**Kick-off: underwater ducted thruster**

Schools, university labs and small workshops build their own underwater vehicles and boats. We want to sell them a small ducted thruster from the catalogue. They have hand tools, they rinse their gear after use, and they do no other maintenance.

**What it must do**
- Push 23.2 N ahead and 17.9 N astern, at standstill.
- Run from 12 V at 130 W. Batteries range from 6 to 16 V.
- Turn its propeller at up to 4,200 rev/min, with torque peaks of 0.235 N m. Full power lasts a minute at a time.
- Work in salt water of up to 30 °C, down to 3,000 m.

**What it must fit**
- Customers' frames: four M3 screws into the thruster, at the corners of a square, 19 mm between opposite screws.
- Customers' speed controllers: three-phase, sensorless, adjustable to a limit of 13.3 A.
- Customers' cable glands: a 6.3 mm jacket with three 18 AWG cores. Supply 1 m of cable.
- Space on the vehicle: 115 mm long and 110 x 110 mm across, cable aside.
- Mass: 260 g at most without cable, since small vehicles carry four to eight of them.

A customer must be able to change a broken propeller with hand tools.

**Volume and cost**

We plan 5,000 a year. Material, bought parts and labour should stay under 45 euros each, tooling apart.

We are a plastics moulding and small-motor shop. Our press cannot mould broad walls thicker than about 5 mm in one shot. Assembly is by hand.

---

Stations are millimetres behind the duct's front lip.

**1. Let the sea in**

At 3,000 m the pressure is 1,025 × 9.81 × 3,000 = 30 MPa. A dry motor housing needs a shaft seal, and that pressure pushes a 4 mm shaft inwards with 30 × 12.6 = 380 N, sixteen times the thrust. An oil-filled housing balances the pressure, but it needs a seal, a bladder and topping up, which these buyers won't do. I flood the motor instead. Water cools it and lubricates its bearings. Only the wound stator, the cable's end and the rotor's steel and magnets are sealed, in solid epoxy.

**2. Propeller diameter against the 110 mm limit**

The hub is 40 mm across, to hold the motor. With a 76 mm propeller in a 78.4 mm bore, the water passes through π(39.2² − 20²) = 3,570 mm². Ideal power for 23.2 N is 23.2^1.5 / √(4 × 1,025 × 0.00357) = 29 W. About 72 W reaches the propeller (0.18 N m at 3,800 rev/min), so it must be 41% efficient, before the guards' drag (see 10).

- A 60 mm propeller round the same hub has half the area. It needs 41 W and 57% efficiency, which is risky for blades that must also reverse.
- A 90 mm propeller with the same gap and duct wall measures over 110 mm.

The pitch is 62 mm, or 3.9 m/s at 3,800 rev/min, against a jet of 2.5 m/s. The blades' sections are alike both ways because of the astern target.

**3. Torque inside a 40 mm hub**

A gearbox would allow a smaller motor, but its teeth would run in silt. I drive the propeller directly, with the magnets turning outside the stator. With the stator outside instead, its 9 mm of teeth and yoke would push the magnetic gap from 13.4 mm radius to about 9 mm. Torque goes with the square of that radius, so less than half would remain.

- The stator is 26 mm across: 27 sheets of 0.35 mm, nine teeth, 16 turns of 0.5 mm wire on each. Twelve magnets 1.9 mm thick surround it.
- At an estimated 540 rev/min per volt, 13.3 A gives 0.0177 × 13.3 = 0.235 N m before losses. I estimate 0.209 N m after them.
- A longer stack would add torque but lower the speed on 12 V, which is already short. I keep this one.

Copper loss at 13.3 A is 13.3² × 0.25 = 44 W cold, and about 58 W with the coils at 100 °C. The epoxy therefore follows the coils and leaves a water channel in every slot. The gap of 0.8 mm holds 0.25 mm of epoxy on the stator, 0.1 mm on the magnets and 0.45 mm of water.

**4. Carrying thrust both ways without ball bearings**

Steel balls rust, and ceramic ones strain the cost aim. Two flanged polymer sleeves carry the 3.95 mm stainless shaft.

- Ahead, the rotor base's 10 mm boss bears on the rear flange. With the guards' drag (see 10) that is 26.5 N / 56.8 mm² = 0.47 MPa.
- Astern, the shaft's head pulls collar and washer against the front flange. The guards add 3.3 × 17.9 / 23.2 = 2.5 N, so that is 20.4 N / 37.7 mm² = 0.54 MPa.

The collar sets an end float of 0.1 to 0.3 mm. The shaft carries no drive torque, since the rotor base turns the propeller through two M3 screws.

**5. From the bearings to the vehicle's frame**

One polycarbonate moulding holds both sleeves in a single tube and reaches the duct by four arms. With the guards' drag, each arm's root carries 26.5 / 4 = 6.6 N. Their thickness, 5.8 mm at the root and 4.6 mm at the tip before the flares, leaves about 1 mm of plastic on each side of the 2.4 mm screw pilots. The feet slide into duct pockets from the front, and four radial screws hold them.

The pad's face is 49.4 mm from the axis. Even if the frame bears only at the opposite screw, one brass insert sees 23.2 × 49.4 / 19 = 60 N.

**6. A 7 mm duct from a press that stops at 5**

The bell mouth, the outlet and the outside give a wall about 7 mm thick. A closed hollow duct with 2 mm skins would see 30 × 46.5 / 2 = 700 MPa of hoop stress at depth, far beyond any plastic. Machining it from solid misses the cost aim. I mould an inlay 3 mm thick, then mould the duct round it in the same polycarbonate, with about 2 mm on each face. The result is solid.

**7. Smooth ends that can't trap pressure**

The nose is 25.5 mm long and the tail 39.5 mm, both 2 mm shells open to the water. Slots under the nose flood it. The tail fills through the 1 mm gap behind the propeller hub.

**8. Keeping water out of the copper**

The cable is potted into the motor base, together with its cores and three splices. A plug at the motor would cost more and add a leak path. The nose pinches the jacket by 0.5 mm, so a tug doesn't act on the bond alone.

**9. Keeping salt off mixed metals**

The flux ring must be magnetic, so it is S355 steel, zinc plated and cast in 0.3 mm of epoxy. The aluminium rotor base is anodised and the stainless shaft is bonded into it. The stainless propeller screws still meet it in wet threads, where the anodising can wear. They need a sealing grease that polycarbonate tolerates, to be chosen before release. Machine screws have locking patches, because liquid thread lock cracks polycarbonate.

**10. Keeping fingers off the blades**

Between hub and duct the water's way is 19 mm wide, which would admit a pupil's finger at both ends. Three rings therefore join the motor base's arms at the inlet, and two join the tail's struts at the outlet. They are moulded with those pieces, 1.2 mm thick and 3 mm long, and add about 3 g. The front guard comes out with the motor unit, so it doesn't block the propeller change.

I take a pupil's finger as at least 8 mm thick. The gaps are at most 5 mm in front, and 4 mm next to the hub, where the blades are nearest. At the rear they are at most 6 mm. The blades stay at least 7 mm from the front rings and 14 mm from the rear ones.

The rings face the water with 0.00103 m². With a drag coefficient of 1 they cost ½ × 1,025 × 2.5² × 0.00103 = 3.3 N. The propeller must then push 26.5 N, which raises the 41% to about 50%. At the brief's 130 W only about 65 W reaches it, and that takes about 55%.

**Making the pieces**
- Injection moulded in polycarbonate: inlay, duct, motor base, nose, tail, propeller and magnet cage. At 5,000 a year the moulds pay, and they ask for draft and sensible parting lines.
- Stamped: 135,000 stator sheets a year, from one progressive die.
- Turned: rotor base from aluminium bar, flux ring from steel tube.
- Cold headed, then ground: shaft.
- Bought: magnets, sleeves, washer, collar, screws, inserts, wire, cable and resin.

**Putting it together**
1. Heat-set the inserts in duct and base. Press in the front sleeve.
2. Stack, insulate and wind the stator. Dip it in epoxy, drain the slots and cure it.
3. Seat the stator on its keyed tube. Solder the cable, pot it, then press in the rear sleeve.
4. Build the rotor: shaft, ring, cage, then magnets one by one. Cast the epoxy and balance it.
5. Slide the rotor in from the rear. Fit washer and collar, and set the float through the side opening.
6. Fit propeller and nose.
7. Bond the tail into the duct. Slide the motor unit in from the front and drive four screws.

To change a propeller, take the thruster off its frame, which can cover the top duct screw. Then take out the four duct screws, draw the motor unit forwards and undo two M3 screws.

**Check against the brief**
- Thrust of 23.2 N ahead at 130 W: to be tested, and it may fall short. I estimate 26 to 30 N at 12 A, less 3.3 N for the guards. That leaves 23 to 27 N at 144 W, or about 21 to 25 N at 130 W. 17.9 N astern: to be tested, also with the guards on.
- 130 W at 12 V: missed at full throttle, where this propeller draws an estimated 12 × 12 = 144 W. A finer pitch must bring the current down to 10.8 A.
- 4,200 rev/min: missed at standstill, at an estimated 3,800 on 12 V. A higher voltage doesn't help, since it would take 12 × (4,200 / 3,800)² = 15 A. Before release the propeller needs a finer pitch, worked out with its thrust both ways and the guards' drag.
- 0.235 N m: missed within 13.3 A, at an estimated 0.209. It would take about 15 A. A longer stack would cost speed, and the propeller takes only about 0.18 N m, so before release I ask the brief's authors: will 0.209 do?
- 6 to 16 V, one minute at full power in 30 °C water: to be tested. I estimate coils at 100 °C with the current limit. At 16 V without it they would approach 146 °C, so a controller without the limit must be held to 12 V at the motor.
- 3,000 m: to be tested. No moulding has a closed void by design, but small pockets remain at the ends of the screw holes.
- Salt water with rinsing only: to be tested, above all sleeve wear and coatings.
- Size: met, 102 mm long, 96.6 mm wide, 97.7 mm high.
- Mass: met, about 235 g without cable.
- Mounting screws, controller and cable: met, with four M3 inserts 19 mm apart across the square, three phases without sensors, and 1 m of 6.3 mm cable with three 18 AWG cores.
- Propeller change with hand tools: met, with the thruster off its frame.
- 45 euros: not costed. Material, bought parts and labour must be priced before release. Flooding, direct drive, polymer sleeves and moulded structure serve this aim.

These weak spots stay open:
- Grit larger than 0.45 mm can jam the rotor. The 0.6 mm gap ahead of the propeller hub and the 3 mm flood holes let it in, so both must be narrowed or screened.
- The duct screws cut their own threads, which wear with each removal. Tests must show how many propeller changes they last.
- A damaged cable means a new motor unit. Whether buyers can live with that is a question for the brief's authors.

Before release, the guards must be tried with a child-sized test finger, and the thrust must be tested with them on. The model still has the propeller with 62 mm pitch.

design.py (build123d, millimetres) builds the pieces and their assembly, and ends with product, the parts list, where each made piece names the folder of its shop programs. Its other words: bodies: what moves as one, the first standing still; joins: how the copies of a body hold; joints: a tree, each at 0 in the pose drawn; cables: drawn only; order: each copy with the way it comes from, and how far; show: about six seconds of the product at work; stands: false if it is held, hung or bolted down; mounted: what a wall, door or bench holds; part_of: the larger machine; in_place: wound, tied or threaded where it sits; yearly: how many are made in a year; spec: the ratings, loads, sizes and flows of such a product; drives: what moves each axis; tolerances: datums, sizes and fits that matter, by piece. Part 1 of 2:

FILE: design.py
"""Underwater thruster: a flooded brushless outrunner inside the hub of a ducted propeller.

The axis runs along Y and the nose points to -Y. A station (_Y) is a distance behind the duct's inlet lip.
Angles round the axis count from +X towards +Z. The mouldings are built on that axis; the turned, stamped
and bought pieces are built along their own Z.
"""
import functools
import math

from build123d import *


DRAFT = 0.7
TAPER = math.tan(math.radians(DRAFT))
WALL = 2
PLAY = 0.1  # on each side of a moulded fit; it is also the bond line of the tail cone
BODY_R = 20  # nose, base, propeller hub and tail cone
QUARTERS = (0, 90, 180, 270)
M3, M3_PITCH, M3_CLEAR = 3, 0.5, 3.4
INSERT_D, INSERT_L, INSERT_HOLE = 4, 5, 6

# Duct
DUCT_L = 44
THROAT_R, THROAT_Y = 39.2, 22
LIP_R, LIP_Y, SEAM = 48.3, 2.1, 0.1  # the widest line of the lip; a fine step marks the mould's seam there and round the throat
DUCT_FOIL = [  # radius, station, corner radius
    (45.2, 0, 2.2), (LIP_R, 0, 2), (LIP_R, LIP_Y, 0), (LIP_R - SEAM, LIP_Y, 0), (48, 6.3, 4), (46.6, 13.3, 6), (46.2, DUCT_L, 1),
    (44.2, DUCT_L, 1), (39.4, 37.5, 17), (THROAT_R, THROAT_Y, 0), (THROAT_R + SEAM, THROAT_Y, 0), (39.5, 6.5, 18)]
SEAT_R, SEAT_W, SEAT_END_Y = LIP_R, 11, 14  # flat seats of the duct screws
SEAT_ANGLES = (0, 180, 270)
SEAT_ROOT_R, SEAT_FLARE = 45.5, 1
SCREW_Y = 6
TAPPER_D, TAPPER_L, TAPPER_PITCH, TAPPER_HEAD, TAPPER_POINT = 2.9, 13, 1.1, 5.5, 2.6  # ISO 7050 ST2.9, countersunk and pointed
TAPPER_CLEAR, TAPPER_PILOT, PILOT_DEPTH = 3.2, 2.4, 9.5
AXIS_Z = SEAT_R
# The foil is solid and 7 thick, too much for one shot on this press: an inlay 3 thick is moulded first,
# and the duct is moulded round it in the same polycarbonate, which fuses to it and leaves no hollow
INLAY_FOIL = [(44.3, 4, 0.5), (45.8, 4, 0.5), (45.7, 6.5, 4), (44.6, 13.3, 6), (44.2, 37, 0.5), (42.2, 37, 0.5), (41.6, 32, 8), (41.4, THROAT_Y, 0), (41.7, 8.5, 8)]
INLAY_Y, INLAY_END_Y = INLAY_FOIL[0][1], INLAY_FOIL[4][1]
INLAY_GAP, INLAY_NOTCH, INLAY_RIB = 25.4, 5.5, 3  # it is open under the pad and round the screws, and ribs back the tongues' slots
SHUT_OFF = math.tan(math.radians(3))  # the lean of those openings' sides, where the mould's halves shut on each other

# Mounting pad: four M3 threads, 19 mm between opposite holes
PAD_TOP, PAD_ROOT, PAD_HOLE = 49.4, 39.5, 6.5
PAD_FLOOR = [(0, 0), (46, 0), (42.4, 9), (42.4, 34), (45, DUCT_L), (0, DUCT_L)]  # radius, station; the pockets' floor follows the bore
PAD_Y, PAD_R, PAD_FRONT_Y, PAD_BLEND = 27, 14.8, 2.3, 2
PAD_RIM, PAD_RIB, PAD_BOSS, PAD_POCKET_CORNER, PAD_DRAFT = 2.2, 1.8, 9, 0.6, 2
PAD_EDGE, PAD_POCKET_EDGE = 0.7, 0.4
PAD_SEAM, PAD_SEAM_W = [(26, 2.5), (26, 18), (19.5, 42)], 0.3  # x, station: the line that the pad's slide leaves on each side
MOUNT_SPACING = 19
MOUNT_HOLES = [(MOUNT_SPACING / 2 * math.cos(math.radians(a)), PAD_Y + MOUNT_SPACING / 2 * math.sin(math.radians(a))) for a in QUARTERS]

# Motor base
BASE_Y, BASE_END_Y, CREASE_Y = -8.5, 6, -1.5
BASE_BORE_R, BASE_DRAFT = 17.5, 2
WEB_Y, WEB_T = -2.8, 3
GUARD_R, POCKET_R, GUARD_Y, POCKET_Y = 7.7, 6, -8.8, -3.3  # the wall round the collar
TUBE_ROOT_D, TUBE_D, TUBE_BORE, SHOULDER_Y, TUBE_END_Y, TUBE_DRAFT = 10, 8, 4.4, 7.3, 18.4, 0.55
KEY_W, KEY_H = 1.4, 0.7  # holds the stator against its torque
NOSE_SCREW_X, BOSS_D = 16.2, 7.2
ACCESS_ANGLE, ACCESS_W, ACCESS_DEPTH = -65, 4, 5  # lets water in, the key to the collar's screw and a feeler to its washer
WINDOW_R, WINDOW_W, WINDOW_FROM, WINDOW_ARC = 12, 5.5, 208, 50  # the phase leads pass the web here
ARM_ROOT, ARM_TIP = (19.2, -8.4, 5.7, 5.8), (43, 3, 11.6, 4.6)  # radius, leading edge, trailing edge, thickness
ARM_BLEND = ((19.2, 1.8), (20.3, 0.5), (21.4, 0), (37.6, 0), (38.5, 0.5), (39.2, 1.2))  # radius, added thickness
FOIL_EDGE = 0.6
FENCE_T, FENCE_EDGE, FENCE_L = 1.2, 0.6, 3  # rings that keep fingers off the blades: thickness in the middle and at the ends, length
BASE_FENCE = (24.4, 30.2, 36)  # their radii between the arms
FOOT_R, FOOT_INNER_R, FOOT_W, FOOT_Y, FOOT_KNEE_Y, FOOT_END_Y = 43.5, 39, 7.5, 2, 6.3, 13.6
FOOT_WALL = 1.6  # of the duct, round a foot's pocket

# Nose cone
NOSE_L = 25.5
NOSE_CURVE = [(6, 1.9), (12.5, 6.4), (17.5, 13), (19.5, 19.5)]  # radius, distance from the tip
RECESS_D, RECESS_FLOOR, RECESS_EDGE = 6.2, 3, 0.4
TOWER_R = RECESS_D / 2 + 1.5
NOSE_RIB_T, NOSE_RIB_GAP = 1.2, 10
CABLE_D, CABLE_PINCH = 6.3, 0.5  # the nose screws clamp the jacket between the notch and the base's rim
CABLE_Y = BASE_Y - CABLE_D / 2
TAB_W, TAB_R, TAB_L = 1.2, 15.8, 1.5  # four tabs centre the nose in the base
VENT_W, VENT_DEPTH, VENT_PITCH = 1.4, 3, 4

# Tail cone
TAIL_Y, TAIL_SHOULDER_Y, TAIL_L = 28.5, 38, 39.5
TAIL_CURVE = [(2, 1), (7.8, 6.5), (13.8, 14), (18.3, 23)]  # radius, distance from the tip
GATE_LAND = 0.4  # taken off the tip, for a flat on which the sprue is cut flush
TAIL_RIB_Y, TAIL_RIB_T, TAIL_TUBE_D, TAIL_TUBE_BORE = 41, 1.2, 8.4, 6
STRUT_ANGLES = (45, 135, 225, 315)
STRUT_ROOT, STRUT_TIP = (17.5, 32, 44, 3.4), (45, 33, 43, 3)  # as for the arms
STRUT_BLEND = ((17.5, 2.4), (19, 2.4), (20.2, 0.7), (21.3, 0))
TAIL_FENCE = (26.5, 33.6)  # radii of the rings between the struts
TONGUE_W, TONGUE_T, TONGUE_END_Y, TONGUE_END_R = 4.6, 1.3, 43.4, 44.4

PROP_D, BLADES, PITCH, RAKE = 76, 2, 62, 0.1
HUB_Y, HUB_END_Y, HUB_BAND_Y, HUB_DRAFT = 6.6, 27.5, 9.3, 1.1
BLADE_START = 9  # the angle at which the blade's helix leaves the hub's front band
BLADE_ROWS = [(19, 11, 80, 3.6), (24, 23, 74, 2.7), (29, 33.5, 71.5, 2.3), (34, 42, 70.5, 1.8), (39.5, 50, 70, 1.4)]  # radius, leading angle, trailing angle, thickness
BLADE_LAND = 0.5
RETURN_START, RETURN_END = 85, 101  # the step on the hub runs forward again between these angles
HUB_SLOTS, HUB_SLOT_W, HUB_SLOT_R, HUB_PILOT = 12, 6.5, 18.2, 3
PROP_SCREW_R, FLOOD_R, FLOOD_D = 8.5, 11, 3  # water runs from the gap ahead of the hub, over the stator and through two holes

# Stator: 9 teeth, 16 turns of 0.5 mm wire on each, ABC three times, in star
TEETH, PHASES, STATOR_D, SHEET_T, SHEETS = 9, 3, 26, 0.35, 27
YOKE_R, TOOTH_W, SHOE_R, SLOT_MOUTH = 6.6, 2.6, 11.8, 1.8
STATOR_PLAY, KEY_PLAY, SHEET_CORNER = 0.12, 0.2, 0.25
KEYWAY_R = TUBE_D / 2 + KEY_H + 0.3
STACK_L = SHEETS * SHEET_T
LEAD_ANGLES, LEAD_R, LEAD_D = (190, 230, 270), 10.9, 1  # the sleeved starts of the three phases
TOOTH_ANGLES = [LEAD_ANGLES[0] + 360 / TEETH * k for k in range(TEETH)]
COIL_R, COIL_L, COIL_T = 7, 4.4, 1.1
WIRE_D, JOINT_D, JOINT_H, COIL_END_R = 0.5, 0.7, 0.9, 7.5  # links between the coils
COAT_T, EPOXY_T = 0.1, 0.25  # under the wire and over it
COIL_OVERHANG = COAT_T + COIL_T
CHANNEL_R = 8.6  # the epoxy follows the coils, so water runs between them from this radius outward

# Rotor: 12 magnets of alternating polarity
ROTOR_D, RING_BORE, RING_PRESS = 34, 31.5, 0.04  # over the crests of the seat's knurl
RING_Y = 7
MAGNETS, MAGNET_T, MAGNET_L, MAGNET_ARC = 12, 1.9, 10, 24  # flush with the ring's mouth, and centred on the stack
MAGNET_BOND = 0.05  # the ring's zinc and the glue
MAGNET_R = RING_BORE / 2 - MAGNET_BOND - MAGNET_T
CAGE_T, FINGER_L, FINGER_TIP, FINGER_PLAY = 1.6, 8, 1, 0.05  # the cage spaces the magnets and stops them
CAGE_FLAT = 0.4  # keeps the gate's stub off the ring's bore, and lets the epoxy past
ROTOR_SKIN, MAGNET_SKIN = 0.3, 0.1  # epoxy over the steel and over the magnets' own coat, which leaves 0.45 of water to the stator
ROTOR_END_Y = HUB_END_Y - WALL
DISC_T, FLANGE_T, THRUST_D = 4.5, 1, 10
RING_L = ROTOR_END_Y - FLANGE_T - RING_Y
CAGE_L = ROTOR_END_Y - DISC_T - RING_Y - MAGNET_L
EDGE = 0.3  # lead-in chamfers

# Shaft and bearings
BUSH_BORE, BUSH_D, BUSH_L, BUSH_FLANGE_D, BUSH_FLANGE_T = 4, 5.5, 4, 9.5, 0.75  # stock flanged sleeve, 4 x 5.5 x 4; sold a little large for an H7 seat and drawn as fitted
BUSH_SEAT_L, END_FLOAT = 3.5, 0.3
THRUST_Y = TUBE_END_Y + BUSH_FLANGE_T + END_FLOAT / 2
ROTOR_BASE_L = ROTOR_END_Y - THRUST_Y
SHAFT_D, JOURNAL_D, SHAFT_L = 4, 3.95, 35.5
SHAFT_Y = ROTOR_END_Y - SHAFT_L
SHAFT_HEAD_D, SHAFT_HEAD_T = 6, 1.5  # the head stops the shaft in the rotor base and takes the thrust astern
FLAT_R, FLAT_FROM, FLAT_TO = 1, 0.7, 5.2  # the collar's screw bears here, with room to set the end float
WASHER_D, WASHER_T = 8, 0.5
WASHER_Y = POCKET_Y - BUSH_FLANGE_T - END_FLOAT / 2 - WASHER_T
COLLAR_D, COLLAR_L, SET_SCREW_L = 10, 5, 4
COLLAR_Y = WASHER_Y - COLLAR_L

# Cable end: the jacket curves past the collar's pocket, and one casting buries it, the cores, the splices and the leads in the base
CORE_D, SPLICE_D, SPLICE_L, SPLICE_TAIL = 1.8, 2.2, 5, 4
BEND = 3  # the radius of each bend, in diameters
NOTCH_R, JACKET_LEAN, JACKET_TURN = 19, 12, 53  # the jacket's angle to the upright in the notch and at its end
SEAL_Y, SEAL_END_Y, SEAL_FRONT_R, SEAL_FROM, SEAL_ARC, SEAL_PLAY = -18, 5.5, 16.2, 65, 210, 0.3
PHASE_WAYS = [  # a core's place in the jacket (inward, aft), its run to the first corner, and the two corners of its lead
    ((-0.7, 1.2), 3.4, (-7.5, -9.5, -11), (-8.5, 0, -9)),
    ((-0.7, -1.2), 3.4, (-7.5, -16, -12.5), (-6.5, -5, -13)),
    ((1.4, 0), 4.3, (-2.5, -14, -15.5), (-2, -2.5, -13.5))]
LEAD_Y = 3.5  # the leads' last corner, ahead of their coils

ON_BASE = (Align.CENTER, Align.CENTER, Align.MIN)
HANGING = (Align.CENTER, Align.CENTER, Align.MAX)


def polar(r, angle, y):
    return Vector(r * math.cos(math.radians(angle)), y, r * math.sin(math.radians(angle)))


def across(y):
    """The plane square to the axis at a station; it faces the nose."""
    return Plane.XZ.offset(-y)


def radial(angle, r, y=0):
    """The plane that faces outward at an angle and a radius; its x runs aft."""
    return Plane(origin=polar(r, angle, y), x_dir=(0, 1, 0), z_dir=polar(1, angle, 0))


def outline(corners):
    """A polygon from (x, y) or (x, y, corner radius)."""
    with BuildSketch() as shape:
        Polygon(*[c[:2] for c in corners], align=None)
        for x, y, *radius in corners:
            if any(radius):
                fillet(shape.vertices().sort_by_distance((x, y, 0))[0], radius[0])
    return shape.sketch


def foil(angle, r, lead, trail, thick):
    """A section of an arm or a strut: two arcs that meet in round edges."""
    nose = FOIL_EDGE
    half = (trail - lead) / 2 - nose
    flank = ((thick / 2) ** 2 + half ** 2 - nose ** 2) / (thick - 2 * nose)
    u, v = half * flank / (flank - nose), nose * (flank - thick / 2) / (flank - nose)
    with BuildSketch(radial(angle, r, (lead + trail) / 2)) as section:
        with BuildLine():
            for side in (1, -1):
                ThreePointArc((side * u, side * v), (0, side * thick / 2), (-side * u, side * v))
                ThreePointArc((-side * u, side * v), (-side * (half + nose), 0), (-side * u, -side * v))
        make_face()
    return section.sketch


def vane(angle, root, tip, blend):
    """The sections of an arm or a strut, which thickens where it meets its hub."""
    sections = []
    for r, extra in (*blend, (tip[0], 0)):
        _, lead, trail, thick = (a + (b - a) * (r - root[0]) / (tip[0] - root[0]) for a, b in zip(root, tip))
        sections.append(foil(angle, r, lead, trail, thick + extra))
    return sections


def fence(radii, root, tip):
    """The sections of the rings that join the arms or the struts. Each is thickest at the middle of their chord, where the mould parts."""
    half, edge, reach = FENCE_T / 2, FENCE_EDGE / 2, FENCE_L / 2
    sections = []
    for r in radii:
        y = sum(a + (b - a) * (r - root[0]) / (tip[0] - root[0]) for a, b in zip(root[1:3], tip[1:3])) / 2
        sections.append(outline([(r - edge, y - reach), (r + edge, y - reach), (r + half, y), (r + edge, y + reach), (r - edge, y + reach), (r - half, y)]))
    return sections


def wedge(angle, rows):
    """The sections of a foot, a tongue or their pockets, from rows of station, inner radius, outer radius and width."""
    sections = []
    for y, inner, outer, width in rows:
        with BuildSketch(across(y)) as section:
            with PolarLocations((inner + outer) / 2, 1, angle):
                Rectangle(outer - inner, width)
        sections.append(section.sketch)
    return sections


def ogive(curve, tip_y, shoulder_y, rim_y, wall=0):
    """Half the section of a fairing from its tip to its open rim; with a wall, that of the room inside."""
    way = math.copysign(1, rim_y - tip_y)
    points = [Vector(0, tip_y), *[Vector(r, tip_y + way * d) for r, d in curve], Vector(BODY_R, shoulder_y)]
    slopes = [(points[1] - points[0] + Vector(1, 0)).normalized(), Vector(2 * TAPER, way).normalized()]
    skin = Edge.make_spline(points, slopes, scale=False)
    if wall:
        points = [skin.position_at(t) + skin.tangent_at(t).cross(Vector(0, 0, -way)) * wall for t in (0.15, 0.3, 0.5, 0.7, 0.85, 1)]
        points = [Vector(0, tip_y + way * wall * 1.2), *points[:-1], Vector(BODY_R - wall, shoulder_y)]
    rim_r = BODY_R - wall + abs(rim_y - shoulder_y) * (TAPER if wall else -TAPER)
    with BuildSketch() as half:
        with BuildLine():
            Spline(*points, tangents=slopes, tangent_scalars=(1, 1))
            Polyline(points[-1], *[(rim_r, rim_y)] * (rim_y != shoulder_y), (0, rim_y), points[0])
        make_face()
    return half.sketch


def foot_r(y):
    return FOOT_R - (y - FOOT_Y) * TAPER


def foot_w(y):
    return FOOT_W - 2 * (y - FOOT_Y) * TAPER


def tongue_r(y):
    return THROAT_R + TONGUE_T + (y - THROAT_Y) * TAPER


def tongue_w(y):
    return TONGUE_W + 2 * (y - THROAT_Y) * TAPER


def duct_pockets():
    """Pockets for the feet, open to the front, and slots for the tail cone's tongues, open to the rear."""
    backs = ((THROAT_Y, tongue_r(THROAT_Y)), (TAIL_SHOULDER_Y, tongue_r(TAIL_SHOULDER_Y)), (TONGUE_END_Y, TONGUE_END_R), (DUCT_L + 1, TONGUE_END_R + PLAY))
    with BuildPart() as pockets:
        for angle in QUARTERS:
            loft(wedge(angle, [(y, THROAT_R - 1, foot_r(y) + PLAY, foot_w(y) + 2 * PLAY) for y in (0, FOOT_END_Y)]))
        for angle in STRUT_ANGLES:
            loft(wedge(angle, [(y, THROAT_R - 1, r + PLAY, tongue_w(y) + 2 * PLAY) for y, r in backs]), ruled=True)
    return pockets.part


def pad_outline(inset):
    """The mounting pad in plan, round at both ends."""
    rear = PAD_Y + PAD_R
    with BuildSketch() as plan:
        with Locations((0, (PAD_FRONT_Y + rear) / 2)):
            SlotOverall(rear - PAD_FRONT_Y - 2 * inset, 2 * (PAD_R - inset), rotation=90)
    return plan.sketch


def pad_pockets(z):
    """The front and the rear pocket on one side of the pad, at a height: they leave a rim, five bosses and a cross of ribs."""
    lean = (PAD_TOP - z) * math.tan(math.radians(PAD_DRAFT))
    with BuildSketch(Plane.XY.offset(z)) as pockets:
        add(pad_outline(PAD_RIM + lean))
        with Locations(Location((0, SCREW_Y), 90)):
            Circle(PAD_BOSS / 2 + lean, mode=Mode.SUBTRACT)
        with Locations((0, PAD_Y)):
            with PolarLocations(MOUNT_SPACING / 2, 4):
                Circle(PAD_BOSS / 2 + lean, mode=Mode.SUBTRACT)
            Rectangle(2 * PAD_R, PAD_RIB + 2 * lean, mode=Mode.SUBTRACT)
        with Locations((PAD_RIB / 2 + lean, 0)):
            Rectangle(2 * PAD_R, DUCT_L, align=(Align.MAX, Align.MIN), mode=Mode.SUBTRACT)
        fillet([v for v in pockets.vertices() if not math.isclose(v.Y, PAD_FRONT_Y + PAD_R)], PAD_POCKET_CORNER - lean)
    return pockets.sketch.faces().sort_by(Axis.Y)


def round_foot(angle):
    """The sections of the wall that stays round a foot's pocket."""
    return wedge(angle, [(y, THROAT_R - 3, FOOT_R + FOOT_WALL, foot_w(y) + 2 * FOOT_WALL) for y in (0, FOOT_END_Y + FOOT_WALL)])


def screw_heads():
    """Where the heads of the four duct screws lie."""
    return [radial(a, SEAT_R if a in SEAT_ANGLES else PAD_TOP, SCREW_Y) for a in QUARTERS]


def pad_body():
    with BuildPart() as pad:
        loft([Plane.XY.offset(z) * pad_outline((z - PAD_TOP) * math.tan(math.radians(PAD_DRAFT))) for z in (PAD_ROOT, PAD_TOP)])
        fillet(pad.edges().group_by(Axis.Z)[-1], PAD_EDGE)
        with Locations(across(DUCT_L)):
            Cylinder(SEAT_ROOT_R, DUCT_L, align=ON_BASE, mode=Mode.SUBTRACT)
    return pad.part


def pad_coring():
    with BuildPart() as coring:
        for floor, mouth in zip(pad_pockets(PAD_ROOT), pad_pockets(PAD_TOP)):
            loft([floor, mouth])
        mirror(about=Plane.YZ)
        revolve(outline(PAD_FLOOR), Axis.Y, mode=Mode.SUBTRACT)
        loft(round_foot(90), mode=Mode.SUBTRACT)
    return coring.part


def pad_seams():
    with BuildPart() as seams:
        revolve(outline([(r + SEAM, y, corner) for r, y, corner in DUCT_FOIL]), Axis.Y)
        with BuildSketch():
            add(outline([*[(x + PAD_SEAM_W, y) for x, y in PAD_SEAM], *PAD_SEAM[::-1]]))
            mirror(about=Plane.YZ)
        extrude(amount=PAD_TOP, dir=(0, 0, 1), mode=Mode.INTERSECT)
    return seams.part


def screw_seat():
    """A flat boss for a duct screw, which runs out at the lip; x runs aft and z outward."""
    with BuildPart() as seat:
        for r, flare in ((SEAT_ROOT_R, SEAT_FLARE), (SEAT_R, 0)):
            with BuildSketch(Plane.XY.offset(r)) as plan:
                with Locations((LIP_Y - flare, 0)):
                    Rectangle(SEAT_END_Y - LIP_Y + 2 * flare, SEAT_W + 2 * flare, align=(Align.MIN, Align.CENTER))
                fillet(plan.vertices().group_by(Axis.X)[-1], 1 + flare)
        loft()
        fillet(seat.edges().group_by(Axis.Z)[-1], 0.6)
    return seat.part


def inlay_gaps():
    """Where the inlay is open: under the pad, and round the three other duct screws."""
    with BuildPart() as gaps:
        loft(wedge(90, [(y, THROAT_R - 3, SEAT_R, INLAY_GAP + 2 * (INLAY_END_Y - y) * SHUT_OFF) for y in (0, DUCT_L)]))
        for angle in SEAT_ANGLES:
            loft(wedge(angle, [(y, THROAT_R - 3, SEAT_R, INLAY_NOTCH + 2 * (SCREW_Y - y) * SHUT_OFF) for y in (0, SCREW_Y + INLAY_NOTCH / 2)]))
    return gaps.part


def inlay_blank():
    with BuildPart() as blank:
        revolve(outline(INLAY_FOIL), Axis.Y)
        for angle in STRUT_ANGLES:
            loft(wedge(angle, [(y, THROAT_R + TONGUE_T / 2, FOOT_R, INLAY_RIB - 2 * (y - THROAT_Y) * TAPER) for y in (THROAT_Y, INLAY_END_Y - 1)]))
        add(inlay_gaps(), mode=Mode.SUBTRACT)
    return blank.part


def make_duct_inlay():
    """It sits in the duct's mould on the steel of three pockets and four slots, and shows only there"""
    with BuildPart() as inlay:
        add(inlay_blank())
        add(duct_pockets(), mode=Mode.SUBTRACT)
    return inlay.part


@functools.cache
def whole_duct():
    """The duct together with its inlay."""
    with BuildPart() as duct:
        revolve(outline(DUCT_FOIL), Axis.Y)
        add(pad_body())
        fillet(duct.edges(Select.NEW), PAD_BLEND)
        add(pad_coring(), mode=Mode.SUBTRACT)
        pad_face = duct.faces().filter_by(Plane.XY).sort_by(Axis.Z)[-1]
        fillet(pad_face.inner_wires().edges(), PAD_POCKET_EDGE)
        add(pad_seams())
        with Locations(*[radial(angle, 0) for angle in SEAT_ANGLES]):
            add(screw_seat())
        add(duct_pockets(), mode=Mode.SUBTRACT)
        with Locations(*screw_heads()):
            CounterSinkHole(TAPPER_CLEAR / 2, TAPPER_HEAD / 2, depth=7, counter_sink_angle=90)
        with Locations(Plane.XY.offset(PAD_TOP)), Locations(*MOUNT_HOLES):
            CounterSinkHole(INSERT_D / 2, INSERT_D / 2 + EDGE, depth=PAD_HOLE, counter_sink_angle=90)
    return duct.part


def make_duct():
    with BuildPart() as duct:
        add(whole_duct())
        add(inlay_blank(), mode=Mode.SUBTRACT)
    return duct.part


def lead_window(y):
    with BuildSketch(across(y)) as window:
        SlotArc(Edge.make_circle(WINDOW_R, start_angle=WINDOW_FROM, end_angle=WINDOW_FROM + WINDOW_ARC), WINDOW_W)
    return window.sketch


@functools.cache
def make_motor_base():
    slope, web_end = math.tan(math.radians(BASE_DRAFT)), WEB_Y + WEB_T
    tube_end_r = TUBE_D / 2 - (TUBE_END_Y - SHOULDER_Y) * math.tan(math.radians(TUBE_DRAFT))
    with BuildPart() as base:
        # Hub, web, the wall round the collar and the bearing tube
        revolve(outline([
            (BODY_R, BASE_Y), (BODY_R + (CREASE_Y - BASE_Y) * TAPER, CREASE_Y), (BODY_R - 0.15, CREASE_Y), (BODY_R - 0.3, BASE_END_Y, 0.3),
            (BASE_BORE_R, BASE_END_Y), (BASE_BORE_R - 0.2, web_end, 0.8), (TUBE_ROOT_D / 2 + 0.2, web_end, 1),
            (TUBE_ROOT_D / 2, SHOULDER_Y), (TUBE_D / 2, SHOULDER_Y), (tube_end_r, TUBE_END_Y - EDGE), (tube_end_r - EDGE, TUBE_END_Y),
            (BUSH_D / 2 + EDGE, TUBE_END_Y), (BUSH_D / 2, TUBE_END_Y - EDGE), (BUSH_D / 2, TUBE_END_Y - BUSH_SEAT_L), (TUBE_BORE / 2 + 0.15, TUBE_END_Y - BUSH_SEAT_L - EDGE),
            (TUBE_BORE / 2, POCKET_Y + BUSH_SEAT_L + EDGE), (BUSH_D / 2, POCKET_Y + BUSH_SEAT_L), (BUSH_D / 2, POCKET_Y + EDGE), (BUSH_D / 2 + EDGE, POCKET_Y),
            (POCKET_R - 0.1, POCKET_Y, 0.5), (POCKET_R, GUARD_Y), (GUARD_R, GUARD_Y), (GUARD_R + 0.1, WEB_Y, 0.6),
            (BASE_BORE_R - 0.2, WEB_Y, 0.6), (BASE_BORE_R, BASE_Y)]), Axis.Y)
        with BuildSketch(across(SHOULDER_Y)):
            with Locations((0, TUBE_D / 2)):
                Rectangle(KEY_W, 2 * KEY_H)
        extrude(amount=-STACK_L, taper=TUBE_DRAFT)
        # Bosses for the nose cone's inserts
        with BuildSketch(across(BASE_Y)):
            with Locations((NOSE_SCREW_X, 0), (-NOSE_SCREW_X, 0)):
                Circle(BOSS_D / 2)
        extrude(amount=BASE_Y - CREASE_Y, taper=-DRAFT)
        # Four swept arms, each with a foot
        for angle in QUARTERS:
            loft(vane(angle, ARM_ROOT, ARM_TIP, ARM_BLEND), ruled=True)
            loft(wedge(angle, [(y, inner, foot_r(y), foot_w(y)) for y, inner in ((FOOT_Y, FOOT_R - 0.5), (FOOT_KNEE_Y, FOOT_INNER_R - 0.1), (FOOT_END_Y, FOOT_INNER_R))]), ruled=True)
        # The front guard
        for section in fence(BASE_FENCE, ARM_ROOT, ARM_TIP):
            revolve(section, Axis.Y)
        with Locations(*[radial(a, FOOT_R, SCREW_Y) for a in QUARTERS]):
            Hole(TAPPER_PILOT / 2, PILOT_DEPTH)
        with Locations(across(BASE_Y)), Locations((NOSE_SCREW_X, 0), (-NOSE_SCREW_X, 0)):
            Cone(INSERT_D / 2 - INSERT_HOLE * math.tan(math.radians(TUBE_DRAFT)), INSERT_D / 2, INSERT_HOLE, align=HANGING, mode=Mode.SUBTRACT)
        extrude(lead_window(web_end), amount=WEB_T, taper=BASE_DRAFT, mode=Mode.SUBTRACT)
        # Side opening through rim and wall
        with BuildSketch(radial(ACCESS_ANGLE, POCKET_R - 1)):
            Polygon((GUARD_Y - 1, -ACCESS_W / 2 - 5 * slope), (BASE_Y + ACCESS_DEPTH, -ACCESS_W / 2), (BASE_Y + ACCESS_DEPTH, ACCESS_W / 2), (GUARD_Y - 1, ACCESS_W / 2 + 5 * slope), align=None)
        extrude(amount=BODY_R, mode=Mode.SUBTRACT)
    return base.part


def nose_recesses():
    """The rooms for the two nose screws. They open outward in a vee, which leaves no feather edge."""
    with BuildPart() as recesses:
        for y, r in ((BASE_Y - RECESS_FLOOR, RECESS_D / 2), (BASE_Y - NOSE_L, RECESS_D / 2 + NOSE_L * TAPER)):
            with BuildSketch(across(y)):
                with Locations((NOSE_SCREW_X, 0)):
                    Circle(r)
                    Rectangle(r, r, rotation=-45, align=Align.MIN)
        loft()
        mirror(about=Plane.YZ)
    return recesses.part


def nose_dome():
    """The nose as a solid, with the rims of its recesses rounded."""
    with BuildPart() as dome:
        revolve(ogive(NOSE_CURVE, BASE_Y - NOSE_L, BASE_Y, BASE_Y), Axis.Y)
        add(nose_recesses(), mode=Mode.SUBTRACT)
        fillet(dome.edges(Select.NEW), RECESS_EDGE)
    return dome.part


@functools.cache
def make_nose_cone():
    tip_y, floor_y = BASE_Y - NOSE_L, BASE_Y - RECESS_FLOOR
    screws = [(NOSE_SCREW_X, 0), (-NOSE_SCREW_X, 0)]
    with BuildPart() as room:
        revolve(ogive(NOSE_CURVE, tip_y, BASE_Y, BASE_Y, WALL), Axis.Y)
        # Left standing in the shell: the towers round the recesses, the tabs' ribs and a middle rib
        with BuildSketch(across(BASE_Y)):
            with Locations(*screws):
                Circle(TOWER_R)
        extrude(amount=NOSE_L, taper=-DRAFT, mode=Mode.SUBTRACT)
        with BuildSketch(across(BASE_Y)):
            with PolarLocations(TAB_R, 4, 45):
                Rectangle(BODY_R - TAB_R, TAB_W, align=(Align.MIN, Align.CENTER))
        extrude(amount=NOSE_L, taper=-DRAFT, mode=Mode.SUBTRACT)
        with BuildSketch(across(BASE_Y - NOSE_RIB_GAP)):
            Rectangle(NOSE_RIB_T, 2 * BODY_R)
        extrude(amount=NOSE_L, taper=-DRAFT, mode=Mode.SUBTRACT)
    with BuildPart() as nose:
        add(nose_dome())
        add(room.part, mode=Mode.SUBTRACT)
        with Locations(across(floor_y)), Locations(*screws):
            Hole(M3_CLEAR / 2, RECESS_FLOOR)
        for angle in STRUT_ANGLES:
            loft(wedge(angle, [(BASE_Y, TAB_R, BASE_BORE_R - PLAY, TAB_W), (BASE_Y + TAB_L, TAB_R + 0.1, BASE_BORE_R - EDGE, TAB_W - 0.1)]))
        # The notch presses the cable against the base's rim, and its corners let the air out
        with BuildSketch(Plane.XY.offset(TAB_R)):
            with BuildLine():
                r, y = CABLE_D / 2, CABLE_Y + CABLE_PINCH
                ThreePointArc((-r, y), (0, y - r), (r, y))
                Polyline((r, y), (r + PLAY, BASE_Y), (-r - PLAY, BASE_Y), (-r, y))
            make_face()
        extrude(amount=BODY_R, mode=Mode.SUBTRACT)
        # Three slots underneath flood the nose
        with BuildSketch(Plane.XY.offset(-TAB_R)):
            with Locations((0, BASE_Y)), GridLocations(VENT_PITCH, 0, 3, 1):
                SlotOverall(2 * VENT_DEPTH, VENT_W, rotation=90)
        extrude(amount=-BODY_R, mode=Mode.SUBTRACT)
    return nose.part


@functools.cache
def make_tail_cone():
    tip_y = TAIL_Y + TAIL_L + GATE_LAND
    with BuildPart() as room:
        revolve(ogive(TAIL_CURVE, tip_y, TAIL_SHOULDER_Y, TAIL_Y, WALL), Axis.Y)
        # Left standing in the shell: four ribs on a central tube
        for turn in (0, 90):
            with BuildSketch(across(TAIL_RIB_Y)):
                Rectangle(2 * BODY_R, TAIL_RIB_T, rotation=turn)
            extrude(amount=-TAIL_L, taper=-DRAFT, mode=Mode.SUBTRACT)
        with BuildSketch(across(TAIL_RIB_Y)):
            Circle(TAIL_TUBE_D / 2)
        extrude(amount=-TAIL_L, taper=-DRAFT, mode=Mode.SUBTRACT)
        revolve(outline([(0, TAIL_RIB_Y), (TAIL_TUBE_BORE / 2, TAIL_RIB_Y), (TAIL_TUBE_BORE / 2 - 0.6, tip_y - 4.5), (0, tip_y - 2.5)]), Axis.Y)
    with BuildPart() as tail:
        revolve(ogive(TAIL_CURVE, tip_y, TAIL_SHOULDER_Y, TAIL_Y), Axis.Y)
        split(bisect_by=across(TAIL_Y + TAIL_L))
        for angle in STRUT_ANGLES:
            loft(vane(angle, STRUT_ROOT, STRUT_TIP, STRUT_BLEND), ruled=True)
        # The rear guard
        for section in fence(TAIL_FENCE, STRUT_ROOT, STRUT_TIP):
            revolve(section, Axis.Y)
        # The struts end inside the tongues, which follow the outlet's flare
        rows = [(THROAT_Y, THROAT_R, tongue_r(THROAT_Y), TONGUE_W), (TAIL_SHOULDER_Y, THROAT_R - 0.2, tongue_r(TAIL_SHOULDER_Y), tongue_w(TAIL_SHOULDER_Y)),
                (TONGUE_END_Y, TONGUE_END_R - TONGUE_T, TONGUE_END_R, TONGUE_W)]
        revolve(outline([*[(back - TONGUE_T / 2, y) for y, _, back, _ in rows], (SEAT_R, TONGUE_END_Y), (SEAT_R, THROAT_Y)]), Axis.Y, mode=Mode.SUBTRACT)
        for angle in STRUT_ANGLES:
            loft(wedge(angle, rows), ruled=True)
        add(room.part, mode=Mode.SUBTRACT)
    return tail.part


def helicoid(r, angle):
    """The station of a blade's mean surface."""
    return HUB_BAND_Y + PITCH * (angle - BLADE_START) / 360 + RAKE * (r - BODY_R)


def blade_section(turn, r, lead, trail, thick):
    """A blade's section on the chord between its edges at one radius. It is alike both ways, since the thruster reverses."""
    middle, half = (lead + trail) / 2, math.radians(trail - lead) / 2
    reach, span = r * math.cos(half), r * math.sin(half)
    faces = [[], []]
    for k in range(9):
        s = -math.cos(math.pi * k / 8)
        y = helicoid(math.hypot(reach, s * span), middle + math.degrees(math.atan2(s * span, reach)))
        t = BLADE_LAND + (thick - BLADE_LAND) * (1 - s * s)
        faces[0].append((y - t / 2, -s * span))
        faces[1].append((y + t / 2, -s * span))
    plane = radial(turn + middle, reach)
    way = -plane.y_dir.dot(polar(1, turn + middle + 90, 0))
    with BuildSketch(plane) as section:
        with BuildLine():
            front, back = ([(y, way * u) for y, u in face] for face in faces)
            Spline(*front)
            Line(front[-1], back[-1])
            Spline(*back[::-1])
            Line(back[0], front[0])
        make_face()
    return section.sketch


def ahead_of_blades(inner, outer, front):
    """All that lies ahead of the blades' mean surfaces and of the step that joins their roots, in one sector for each blade."""
    sectors = []
    for turn in range(0, 360, 360 // BLADES):
        sections = []
        angles = [BLADE_START + 1 + (RETURN_START - BLADE_START - 1) * k / 10 for k in range(11)]
        for angle, ends in [(0, (HUB_BAND_Y - 0.5,) * 2), *[(a, (helicoid(inner, a), helicoid(outer, a))) for a in angles], (RETURN_END, (HUB_BAND_Y - 0.5,) * 2)]:
            with BuildSketch(Plane(origin=(0, 0, 0), x_dir=polar(1, turn + angle, 0), z_dir=polar(1, turn + angle + 90, 0))) as section:
                Polygon((inner, front), (outer, front), (outer, ends[1]), (inner, ends[0]), align=None)
            sections.append(section.sketch)
        with BuildPart() as sector:
            loft(sections, ruled=True)
        sectors.append(sector.part)
    with BuildPart() as ahead:
        revolve(outline([(0, front), (outer, front), (outer, HUB_BAND_Y), (0, HUB_BAND_Y)]), Axis.Y)
        add(sectors)
    return ahead.part


@functools.cache
def make_propeller():
    hub_l, bore_r, pilot_y = HUB_END_Y - HUB_Y, ROTOR_D / 2 + ROTOR_SKIN + PLAY, ROTOR_END_Y - HUB_PILOT
    hub_lean = hub_l * math.tan(math.radians(HUB_DRAFT))
    with BuildPart() as blades:
        for turn in range(0, 360, 360 // BLADES):
            loft([blade_section(turn, *row) for row in BLADE_ROWS])
        with Locations(across(HUB_END_Y)):
            Cylinder(PROP_D / 2, hub_l, align=ON_BASE, mode=Mode.INTERSECT)
    # Ahead of the blade roots the hub is drafted the other way, which leaves a fine step
    with BuildPart() as sleeve:
        revolve(outline([(0, HUB_Y), (BODY_R + 0.1, HUB_Y, 0.4), (BODY_R + 0.1 + hub_lean, HUB_END_Y), (0, HUB_END_Y)]), Axis.Y)
        add(ahead_of_blades(BODY_R - 1.5, BODY_R + 5, 0), mode=Mode.INTERSECT)
    with BuildPart() as propeller:
        revolve(outline([(0, HUB_Y + 1), (BODY_R, HUB_Y + 1), (BODY_R - hub_lean, HUB_END_Y, 0.4), (0, HUB_END_Y)]), Axis.Y)
        add(sleeve.part)
        add(blades.part)
        revolve(outline([(0, HUB_Y), (bore_r + 0.2 + EDGE, HUB_Y), (bore_r + 0.2, HUB_Y + EDGE), (bore_r, pilot_y), (bore_r, ROTOR_END_Y), (0, ROTOR_END_Y)]), Axis.Y, mode=Mode.SUBTRACT)
        # Slots leave ribs that guide the rotor
        with BuildPart(mode=Mode.SUBTRACT):
            revolve(outline([(bore_r - 1, HUB_Y), (HUB_SLOT_R + 0.2, HUB_Y), (HUB_SLOT_R - 0.1, pilot_y), (bore_r - 1, pilot_y)]), Axis.Y)
            with BuildSketch(across(HUB_Y)):
                with PolarLocations(bore_r, HUB_SLOTS):
                    Rectangle(4, 2 * math.pi * bore_r / HUB_SLOTS - HUB_SLOT_W - 0.8)
            extrude(amount=HUB_Y - pilot_y, taper=-DRAFT, mode=Mode.SUBTRACT)
        with Locations(across(ROTOR_END_Y)):
            Hole(SHAFT_HEAD_D / 2 + EDGE, WALL)
            with PolarLocations(PROP_SCREW_R, 2):
                Hole(M3_CLEAR / 2, WALL)
            with PolarLocations(FLOOD_R, 2, 90):
                Hole(FLOOD_D / 2, WALL)
    return propeller.part


def lamination_plan():
    """One stator sheet, with a tooth on +x and the keyway opposite."""
    with BuildSketch() as plan:
        Circle(STATOR_D / 2)
        Circle(SHOE_R, mode=Mode.SUBTRACT)
        with PolarLocations(STATOR_D / 2, TEETH, 180 / TEETH):
            Rectangle(4, SLOT_MOUTH, mode=Mode.SUBTRACT)
        Circle(YOKE_R)
        with PolarLocations(0, TEETH):
            Rectangle(SHOE_R + 0.5, TOOTH_W, align=(Align.MIN, Align.CENTER))
        Circle((TUBE_D + STATOR_PLAY) / 2, mode=Mode.SUBTRACT)
        Rectangle(KEYWAY_R, KEY_W + KEY_PLAY, align=(Align.MAX, Align.CENTER), mode=Mode.SUBTRACT)
    return plan.sketch


def make_lamination():
    with BuildPart() as lamination:
        extrude(lamination_plan(), SHEET_T)
    return lamination.part


@functools.cache
def make_insulation():
    """The coat that keeps the wire off the stamped edges: it lines the slots and covers the teeth's ends."""
    with BuildPart() as coat:
        with BuildSketch(Plane.XY.offset(-COAT_T)):
            add(lamination_plan())
            offset(amount=COAT_T, kind=Kind.INTERSECTION)
            Circle(SHOE_R + 0.2, mode=Mode.INTERSECT)
            Circle(YOKE_R - 0.6, mode=Mode.SUBTRACT)
        extrude(amount=STACK_L + 2 * COAT_T)
        extrude(lamination_plan(), STACK_L, mode=Mode.SUBTRACT)
    return coat.part


def make_coil():
    """Two layers of eight turns round a tooth on +x, drawn as one solid"""
    with BuildPart() as coil:
        with BuildSketch(Plane.YZ.offset(COIL_R)):
            with Locations((0, STACK_L / 2)):
                RectangleRounded(TOOTH_W + 2 * COIL_OVERHANG, STACK_L + 2 * COIL_OVERHANG, COIL_T)
                Rectangle(TOOTH_W + 2 * COAT_T, STACK_L + 2 * COAT_T, mode=Mode.SUBTRACT)
        extrude(amount=COIL_L)
    return coil.part


def wire_link(spots, joints):
    """A wire in an arc through three (radius, angle) spots ahead of the coils, which dips to a coil at each of the joints."""
    points = [Vector(r, 0, -COIL_OVERHANG - JOINT_H / 2).rotate(Axis.Z, -angle) for r, angle in spots]
    with BuildPart() as link:
        with BuildLine() as path:
            ThreePointArc(*points)
        with BuildSketch(Plane(path.line @ 0, z_dir=path.line % 0)):
            Circle(WIRE_D / 2)
        sweep(path=path.line)
        with Locations(*[points[k] for k in joints]):
            Cylinder(JOINT_D / 2, JOINT_H)
    return link.part


def make_coil_link():
    """From the inner end of one coil to the outer end of the next coil of its phase."""
    turn = 360 / PHASES
    return wire_link([(COIL_END_R, 0), ((COIL_END_R + LEAD_R) / 2, turn / 2), (LEAD_R, turn)], (0, 2))


def make_star_link():
    """Joins the inner ends of the last coil of each phase."""
    return wire_link([(COIL_END_R, 360 / TEETH * k) for k in range(PHASES)], range(PHASES))


def stator_envelope():
    """The outside of the coated stator, without its water channels."""
    front, rear = -(COIL_OVERHANG + JOINT_H + EPOXY_T), STACK_L + COIL_OVERHANG + EPOXY_T
    outer, inner, bore = STATOR_D / 2 + EPOXY_T, TUBE_ROOT_D / 2 + 2 * PLAY, (TUBE_D + STATOR_PLAY) / 2
    with BuildPart() as envelope:
        with BuildSketch(Plane.XZ):
            add(outline([(inner, -EPOXY_T), (COIL_R - 1, front, 0.5), (SHOE_R + 0.4, front, 0.8), (outer, -EPOXY_T, 0.3),
                         (outer, STACK_L + EPOXY_T, 0.3), (SHOE_R + 0.4, rear, 0.8), (COIL_R - 1, rear, 0.5), (bore, STACK_L + EPOXY_T), (bore, STACK_L), (inner, STACK_L)]))
        revolve(axis=Axis.Z)
    return envelope.part


def water_channel():
    """The room that stays open in a slot on +x, between two coated coils and out through the slot's mouth."""
    half, cover = math.radians(180 / TEETH), COAT_T + EPOXY_T
    flank = [(r, r * math.tan(half) - (TOOTH_W / 2 + COIL_OVERHANG + EPOXY_T) / math.cos(half)) for r in (CHANNEL_R, SHOE_R - cover - 0.1)]
    side = [*flank, (SHOE_R - cover, SLOT_MOUTH / 2 - cover), (STATOR_D / 2 + 1, SLOT_MOUTH / 2 - cover)]
    return outline([*[(x, -y) for x, y in side], *side[::-1]])


def make_encapsulation():
    """The cured epoxy over stack, coils and links; only the bore and the face on the tube's shoulder are masked, and the glue fills those."""
    step = 360 / TEETH
    with BuildPart() as epoxy:
        add(stator_envelope())
        with BuildSketch(Plane.XY.offset(EPOXY_T - COIL_OVERHANG)):
            with PolarLocations(0, TEETH, step / 2):
                add(water_channel())
        extrude(amount=2 * STACK_L, mode=Mode.SUBTRACT)
        extrude(lamination_plan(), STACK_L, mode=Mode.SUBTRACT)
        add(make_insulation(), mode=Mode.SUBTRACT)
        with PolarLocations(0, TEETH):
            add(make_coil(), mode=Mode.SUBTRACT)
        with PolarLocations(0, TEETH - PHASES, 0, -step * (TEETH - PHASES)):
            add(make_coil_link(), mode=Mode.SUBTRACT)
        add(make_star_link(), rotation=(0, 0, step * PHASES), mode=Mode.SUBTRACT)
        # The three phase leads come out of the front
        with Locations((0, 0, -COIL_OVERHANG)), PolarLocations(LEAD_R, PHASES, 0, -step * PHASES):
            Cylinder(LEAD_D / 2, 2 * JOINT_H, align=HANGING, mode=Mode.SUBTRACT)
    return epoxy.part


def make_magnet():
    with BuildPart() as magnet:
        with BuildSketch(Plane.XZ.rotated((0, 0, -MAGNET_ARC / 2))):
            with Locations((MAGNET_R, 0)):
                Rectangle(MAGNET_T, MAGNET_L, align=Align.MIN)
        revolve(axis=Axis.Z, revolution_arc=MAGNET_ARC)
    return magnet.part


def finger_section(z, inset):
    """A finger on +x at a height, between the flanks of two magnets."""
    outer, slope = RING_BORE / 2 - PLAY, math.tan(math.radians(180 / MAGNETS - MAGNET_ARC / 2))
    side = [(r, r * slope - FINGER_PLAY - inset) for r in (outer - CAGE_T + PLAY + inset, outer - PLAY - inset)]
    return Plane.XY.offset(z) * outline([*[(x, -y) for x, y in side], *side[::-1]])


@functools.cache
def make_magnet_cage():
    """The magnets stop on z = 0, between twelve pointed fingers; the ring behind them stands on the rotor base."""
    outer, lean, finger_lean = RING_BORE / 2 - PLAY, CAGE_L * TAPER, (FINGER_L - FINGER_TIP) * math.tan(math.radians(TUBE_DRAFT))
    with BuildPart() as finger:
        loft([finger_section(0, 0), finger_section(FINGER_TIP - FINGER_L, finger_lean), finger_section(-FINGER_L, EDGE)], ruled=True)
    with BuildPart() as cage:
        with BuildSketch(Plane.XZ):
            add(outline([(outer - CAGE_T, 0), (outer, 0), (outer - lean, CAGE_L - EDGE), (outer - lean - EDGE, CAGE_L), (outer - CAGE_T + lean, CAGE_L)]))
        revolve(axis=Axis.Z)
        with BuildSketch():
            with Locations((outer - CAGE_FLAT, 0)):
                Rectangle(CAGE_T, RING_BORE, align=(Align.MIN, Align.CENTER))
        extrude(amount=CAGE_L, taper=-DRAFT, mode=Mode.SUBTRACT)
        with PolarLocations(0, MAGNETS, 180 / MAGNETS):
            add(finger.part)
    return cage.part


def make_rotor_encapsulation():
    """Epoxy cast under vacuum round ring, magnets and cage, in a mould that the shaft centres. It covers the ring's seat at both ends; z = 0 is the ring's mouth."""
    inner, outer, front, rear = MAGNET_R - MAGNET_SKIN, ROTOR_D / 2 + ROTOR_SKIN, HUB_Y - RING_Y, ROTOR_END_Y - RING_Y
    seam_r, seat_z = (ROTOR_D + RING_BORE) / 4, rear - DISC_T / 2
    with BuildPart() as epoxy:
        with BuildSketch(Plane.XZ):
            add(outline([(inner, front, EDGE), (outer, front, EDGE), (outer, rear - EDGE), (outer - EDGE, rear), (seam_r, rear), (seam_r, seat_z), (inner, seat_z)]))
        revolve(axis=Axis.Z)
        add(make_flux_ring(), mode=Mode.SUBTRACT)
        with Locations((0, 0, THRUST_Y - RING_Y)):
            add(make_rotor_base(), mode=Mode.SUBTRACT)
        with Locations((0, 0, MAGNET_L)):
            add(make_magnet_cage(), mode=Mode.SUBTRACT)
        with PolarLocations(0, MAGNETS):
            add(make_magnet(), mode=Mode.SUBTRACT)
    return epoxy.part


def make_flux_ring():
    with BuildPart() as ring:
        with BuildSketch():
            Circle(ROTOR_D / 2)
            Circle(RING_BORE / 2, mode=Mode.SUBTRACT)
        extrude(amount=RING_L)
        chamfer(ring.edges().filter_by(GeomType.CIRCLE), EDGE)
    return ring.part


def make_rotor_base():
    """The thrust boss stands on z = 0, the propeller seats on top."""
    disc_z, flange_z, spigot_r = ROTOR_BASE_L - DISC_T, ROTOR_BASE_L - FLANGE_T, (RING_BORE + RING_PRESS) / 2
    with BuildPart() as rotor:
        with BuildSketch(Plane.XZ):
            add(outline([(SHAFT_D / 2, 0), (THRUST_D / 2 - EDGE, 0), (THRUST_D / 2, EDGE), (THRUST_D / 2, disc_z, 0.4), (spigot_r - EDGE, disc_z), (spigot_r, disc_z + EDGE),
                         (spigot_r, flange_z), (ROTOR_D / 2, flange_z), (ROTOR_D / 2, ROTOR_BASE_L - EDGE), (ROTOR_D / 2 - EDGE, ROTOR_BASE_L),
                         (SHAFT_D / 2 + EDGE, ROTOR_BASE_L), (SHAFT_D / 2, ROTOR_BASE_L - EDGE)]))
        revolve(axis=Axis.Z)
        with PolarLocations(PROP_SCREW_R, 2):
            Hole(M3 / 2)
        with PolarLocations(FLOOD_R, 2, 90):
            Hole(FLOOD_D / 2)
    return rotor.part


def make_shaft():
    with BuildPart() as shaft:
        Cylinder(JOURNAL_D / 2, SHAFT_L, align=ON_BASE)
        with Locations((0, 0, SHAFT_L)):
            Cylinder(SHAFT_HEAD_D / 2, SHAFT_HEAD_T, align=ON_BASE)
        ends = shaft.edges().group_by(Axis.Z)
        chamfer(ends[0] + ends[-1], EDGE)
        with Locations((FLAT_R, 0, FLAT_FROM)):
            Box(SHAFT_D, SHAFT_D, FLAT_TO - FLAT_FROM, align=(Align.MIN, Align.CENTER, Align.MIN), mode=Mode.SUBTRACT)
    return shaft.part


def make_sleeve_bearing():
    with BuildPart() as bush:
        Cylinder(BUSH_D / 2, BUSH_L - BUSH_FLANGE_T, align=HANGING)
        chamfer(bush.edges().sort_by(Axis.Z)[0], 0.4)
        Cylinder(BUSH_FLANGE_D / 2, BUSH_FLANGE_T, align=ON_BASE)
        Hole(BUSH_BORE / 2)
    return bush.part


def make_thrust_washer():
    with BuildPart() as washer:
        Cylinder(WASHER_D / 2, WASHER_T, align=ON_BASE)
        Hole(SHAFT_D / 2)
    return washer.part


def make_collar():
    with BuildPart() as collar:
        Cylinder(COLLAR_D / 2, COLLAR_L, align=ON_BASE)
        chamfer(collar.edges().filter_by(GeomType.CIRCLE), EDGE)
        Hole(SHAFT_D / 2)
        with Locations(Plane.YZ.offset(COLLAR_D / 2).shift_origin((COLLAR_D / 2, 0, COLLAR_L / 2))):
            Hole(M3 / 2, COLLAR_D / 2)
    return collar.part


def make_set_screw():
    with BuildPart() as screw:
        Cylinder(M3 / 2, SET_SCREW_L, align=HANGING)
        chamfer(screw.edges().sort_by(Axis.Z)[0], 0.35)
        with BuildSketch():
            RegularPolygon(0.75, 6, major_radius=False)
        extrude(amount=-1.6, mode=Mode.SUBTRACT)
    return screw.part


def cap_screw(length):
    """ISO 4762 M3."""
    with BuildPart() as screw:
        Cylinder(2.75, M3, align=ON_BASE)
        Cylinder(M3 / 2, length, align=HANGING)
        ends = screw.edges().group_by(Axis.Z)
        chamfer(ends[0] + ends[-1], EDGE)
        with BuildSketch(Plane.XY.offset(M3)):
            RegularPolygon(1.25, 6, major_radius=False)
        extrude(amount=-1.65, mode=Mode.SUBTRACT)
    return screw.part


def make_nose_screw():
    return cap_screw(8)


def make_propeller_screw():
    return cap_screw(6)


def make_duct_screw():
    with BuildPart() as screw:
        with BuildSketch(Plane.XZ):
            Polygon((0, 0), (0, -TAPPER_L), (0.3, -TAPPER_L), (TAPPER_D / 2, TAPPER_POINT - TAPPER_L), (TAPPER_D / 2, (TAPPER_D - TAPPER_HEAD) / 2), (TAPPER_HEAD / 2, 0), align=None)
        revolve(axis=Axis.Z)
        for depth, span in ((0, 3), (1.5, 1)):
            with BuildSketch(Plane.XY.offset(-depth)):
                Rectangle(span, 0.7)
                Rectangle(0.7, span)
        loft(mode=Mode.SUBTRACT)
    return screw.part


def make_insert():
    with BuildPart() as insert:
        Cylinder(INSERT_D / 2, INSERT_L, align=HANGING)
        Hole(M3 / 2)
    return insert.part

def make_splice():
    with BuildPart() as splice:
        Cylinder(SPLICE_D / 2, SPLICE_L, align=ON_BASE)
        chamfer(splice.edges().filter_by(GeomType.CIRCLE), 0.1)
    return splice.part


def jacket_way():
    """The middle of the cable, from the jacket's end out to the nose's notch."""
    radius = BEND * CABLE_D
    centre = Vector(0, CABLE_Y, NOTCH_R) - polar(radius, -JACKET_LEAN, 0)
    return Edge.make_three_point_arc(*[centre + polar(radius, -a, 0) for a in (JACKET_TURN, (JACKET_TURN + JACKET_LEAN) / 2, JACKET_LEAN)])


def phase_way(k):
    """A phase's core, from the jacket's end to its splice, and its lead, from there through the web to its coil."""
    (inward, back), run, *corners = PHASE_WAYS[k]
    start = jacket_way() @ 0 + polar(inward, -JACKET_TURN, back)
    corner = start - jacket_way() % 0 * run
    along = (Vector(corners[0]) - corner).normalized()
    tail = Vector(corners[0]) - along * SPLICE_TAIL
    ends = [polar(LEAD_R, LEAD_ANGLES[k], y) for y in (LEAD_Y, SHOULDER_Y - COIL_OVERHANG)]
    with BuildLine() as core:
        FilletPolyline(start, corner, tail - along * SPLICE_L, radius=BEND * CORE_D)
    with BuildLine() as lead:
        FilletPolyline(tail, *corners, *ends, radius=BEND * LEAD_D)
    return core.wire(), lead.wire()


def splice_place(k):
    core, _ = phase_way(k)
    return Plane(core @ 1, z_dir=core % 1).location


def make_cable_seal():
    """One pour of epoxy, under vacuum. A silicone mould on the base's front shapes it and keeps the collar's pocket and the side opening free;
    it is poured into the rear of the hub, runs through the web's window, and rises over the stator's face."""
    skin_r, web_y = BASE_BORE_R + 1, WEB_Y + WEB_T / 2
    with BuildPart() as seal:
        with BuildSketch(Plane(origin=(0, 0, 0), x_dir=polar(1, SEAL_FROM, 0), z_dir=polar(1, SEAL_FROM + 90, 0))):
            add(outline([(POCKET_R, SEAL_Y, 0.5), (SEAL_FRONT_R, SEAL_Y, 1), (BASE_BORE_R - PLAY, BASE_Y + 1), (skin_r, web_y), (GUARD_R - 1, web_y), (POCKET_R, GUARD_Y)]))
        revolve(axis=-Axis.Y, revolution_arc=SEAL_ARC)
        revolve(outline([(TUBE_D / 2, web_y), (skin_r, web_y), (skin_r, SEAL_END_Y), (COIL_R, SEAL_END_Y), (COIL_R, SHOULDER_Y), (TUBE_D / 2, SHOULDER_Y)]), Axis.Y)
        add(make_motor_base(), mode=Mode.SUBTRACT)
        with Locations(Plane(origin=(0, SHOULDER_Y, 0), x_dir=(1, 0, 0), z_dir=(0, 1, 0))):
            add(stator_envelope(), mode=Mode.SUBTRACT)
        # Room for the nose cone's screw, tower and tabs
        with Locations(across(BASE_Y)), Locations((-NOSE_SCREW_X, 0)):
            Cylinder(INSERT_D / 2 + 1, INSERT_HOLE + 0.5, align=HANGING, mode=Mode.SUBTRACT)
            Cylinder(TOWER_R + SEAL_PLAY, NOSE_L, align=ON_BASE, mode=Mode.SUBTRACT)
        with BuildSketch(across(BASE_Y + TAB_L + SEAL_PLAY)):
            with PolarLocations(TAB_R - SEAL_PLAY, 4, 45):
                Rectangle(BODY_R - TAB_R, TAB_W + 2 * SEAL_PLAY, align=(Align.MIN, Align.CENTER))
        extrude(amount=NOSE_L, mode=Mode.SUBTRACT)
        # What it buries
        ways = [(jacket_way(), CABLE_D), *[pair for k in range(PHASES) for pair in zip(phase_way(k), (CORE_D, LEAD_D))]]
        for way, d in ways:
            with BuildSketch(Plane(way @ 0, z_dir=way % 0)):
                Circle(d / 2)
            sweep(path=way, mode=Mode.SUBTRACT)
        with Locations(*[splice_place(k) for k in range(PHASES)]):
            add(make_splice(), mode=Mode.SUBTRACT)
    return seal.part


CENTRE = Pos(0, 0, AXIS_Z)


def aft(y, angle=0, r=0):
    """A place at a station, with the piece's z pointing aft and its x outward at the angle."""
    return CENTRE * Plane(origin=polar(r, angle, y), x_dir=polar(1, angle, 0), z_dir=(0, 1, 0)).location


def forward(y, x=0):
    """A place at a station, with the piece's z pointing to the nose."""
    return CENTRE * Pos(x, 0, 0) * across(y).location


def spot(r, angle, y):
    return list(polar(r, angle, y) + CENTRE.position)


if __name__ == "__main__":
    insert, bearing, lamination, coil, magnet = make_insert(), make_sleeve_bearing(), make_lamination(), make_coil(), make_magnet()
    duct_screw, nose_screw, propeller_screw, splice = make_duct_screw(), make_nose_screw(), make_propeller_screw(), make_splice()
    link = make_coil_link()
    assembly = Compound(children=[
        CENTRE * make_duct(),  # Duct-1
        CENTRE * make_duct_inlay(),  # Duct inlay-1
        CENTRE * make_tail_cone(),  # Tail cone-1
        CENTRE * make_motor_base(),  # Motor base-1
        CENTRE * make_nose_cone(),  # Nose cone-1
        *[CENTRE * Pos(x, y, PAD_TOP) * insert for x, y in MOUNT_HOLES],  # Mounting insert
        *[CENTRE * seat.location * duct_screw for seat in screw_heads()],  # Duct screw
        *[forward(BASE_Y, side * NOSE_SCREW_X) * insert for side in (1, -1)],  # Nose insert
        *[forward(BASE_Y - RECESS_FLOOR, side * NOSE_SCREW_X) * nose_screw for side in (1, -1)],  # Nose screw, locking patch
        forward(POCKET_Y) * bearing,  # Sleeve bearing-1
        aft(TUBE_END_Y) * bearing,  # Sleeve bearing-2
        *[aft(SHOULDER_Y + k * SHEET_T, 270) * lamination for k in range(SHEETS)],  # Stator lamination
        aft(SHOULDER_Y, TOOTH_ANGLES[0]) * make_insulation(),  # Stack insulation-1
        *[aft(SHOULDER_Y, angle) * coil for angle in TOOTH_ANGLES],  # Stator coil
        *[aft(SHOULDER_Y, angle) * link for angle in TOOTH_ANGLES[:-PHASES]],  # Coil link
        aft(SHOULDER_Y, TOOTH_ANGLES[-PHASES]) * make_star_link(),  # Star link-1
        aft(SHOULDER_Y, TOOTH_ANGLES[0]) * make_encapsulation(),  # Stator encapsulation-1
        *[CENTRE * splice_place(k) * splice for k in range(PHASES)],  # Phase splice
        CENTRE * make_cable_seal(),  # Cable seal-1
        aft(SHAFT_Y, ACCESS_ANGLE) * make_shaft(),  # Shaft-1
        aft(THRUST_Y) * make_rotor_base(),  # Rotor base-1
        aft(RING_Y) * make_flux_ring(),  # Rotor flux ring-1
        aft(RING_Y + MAGNET_L) * make_magnet_cage(),  # Magnet cage-1
        *[aft(RING_Y, 360 / MAGNETS * k) * magnet for k in range(MAGNETS)],  # Rotor magnet
        aft(RING_Y) * make_rotor_encapsulation(),  # Rotor encapsulation-1
        aft(WASHER_Y) * make_thrust_washer(),  # Thrust washer-1
        aft(COLLAR_Y, ACCESS_ANGLE) * make_collar(),  # Shaft collar-1
        CENTRE * radial(ACCESS_ANGLE, FLAT_R + SET_SCREW_L, COLLAR_Y + COLLAR_L / 2).location * make_set_screw(),  # Collar set screw, locking patch-1
        CENTRE * make_propeller(),  # Propeller-1
        *[aft(HUB_END_Y, angle, PROP_SCREW_R) * propeller_screw for angle in (0, 180)],  # Propeller screw, locking patch
    ])


def copies(name, count):
    return [f"{name}-{k + 1}" for k in range(count)]


LAMINATIONS, COILS, POLES = copies("Stator lamination", SHEETS), copies("Stator coil", TEETH), copies("Rotor magnet", MAGNETS)
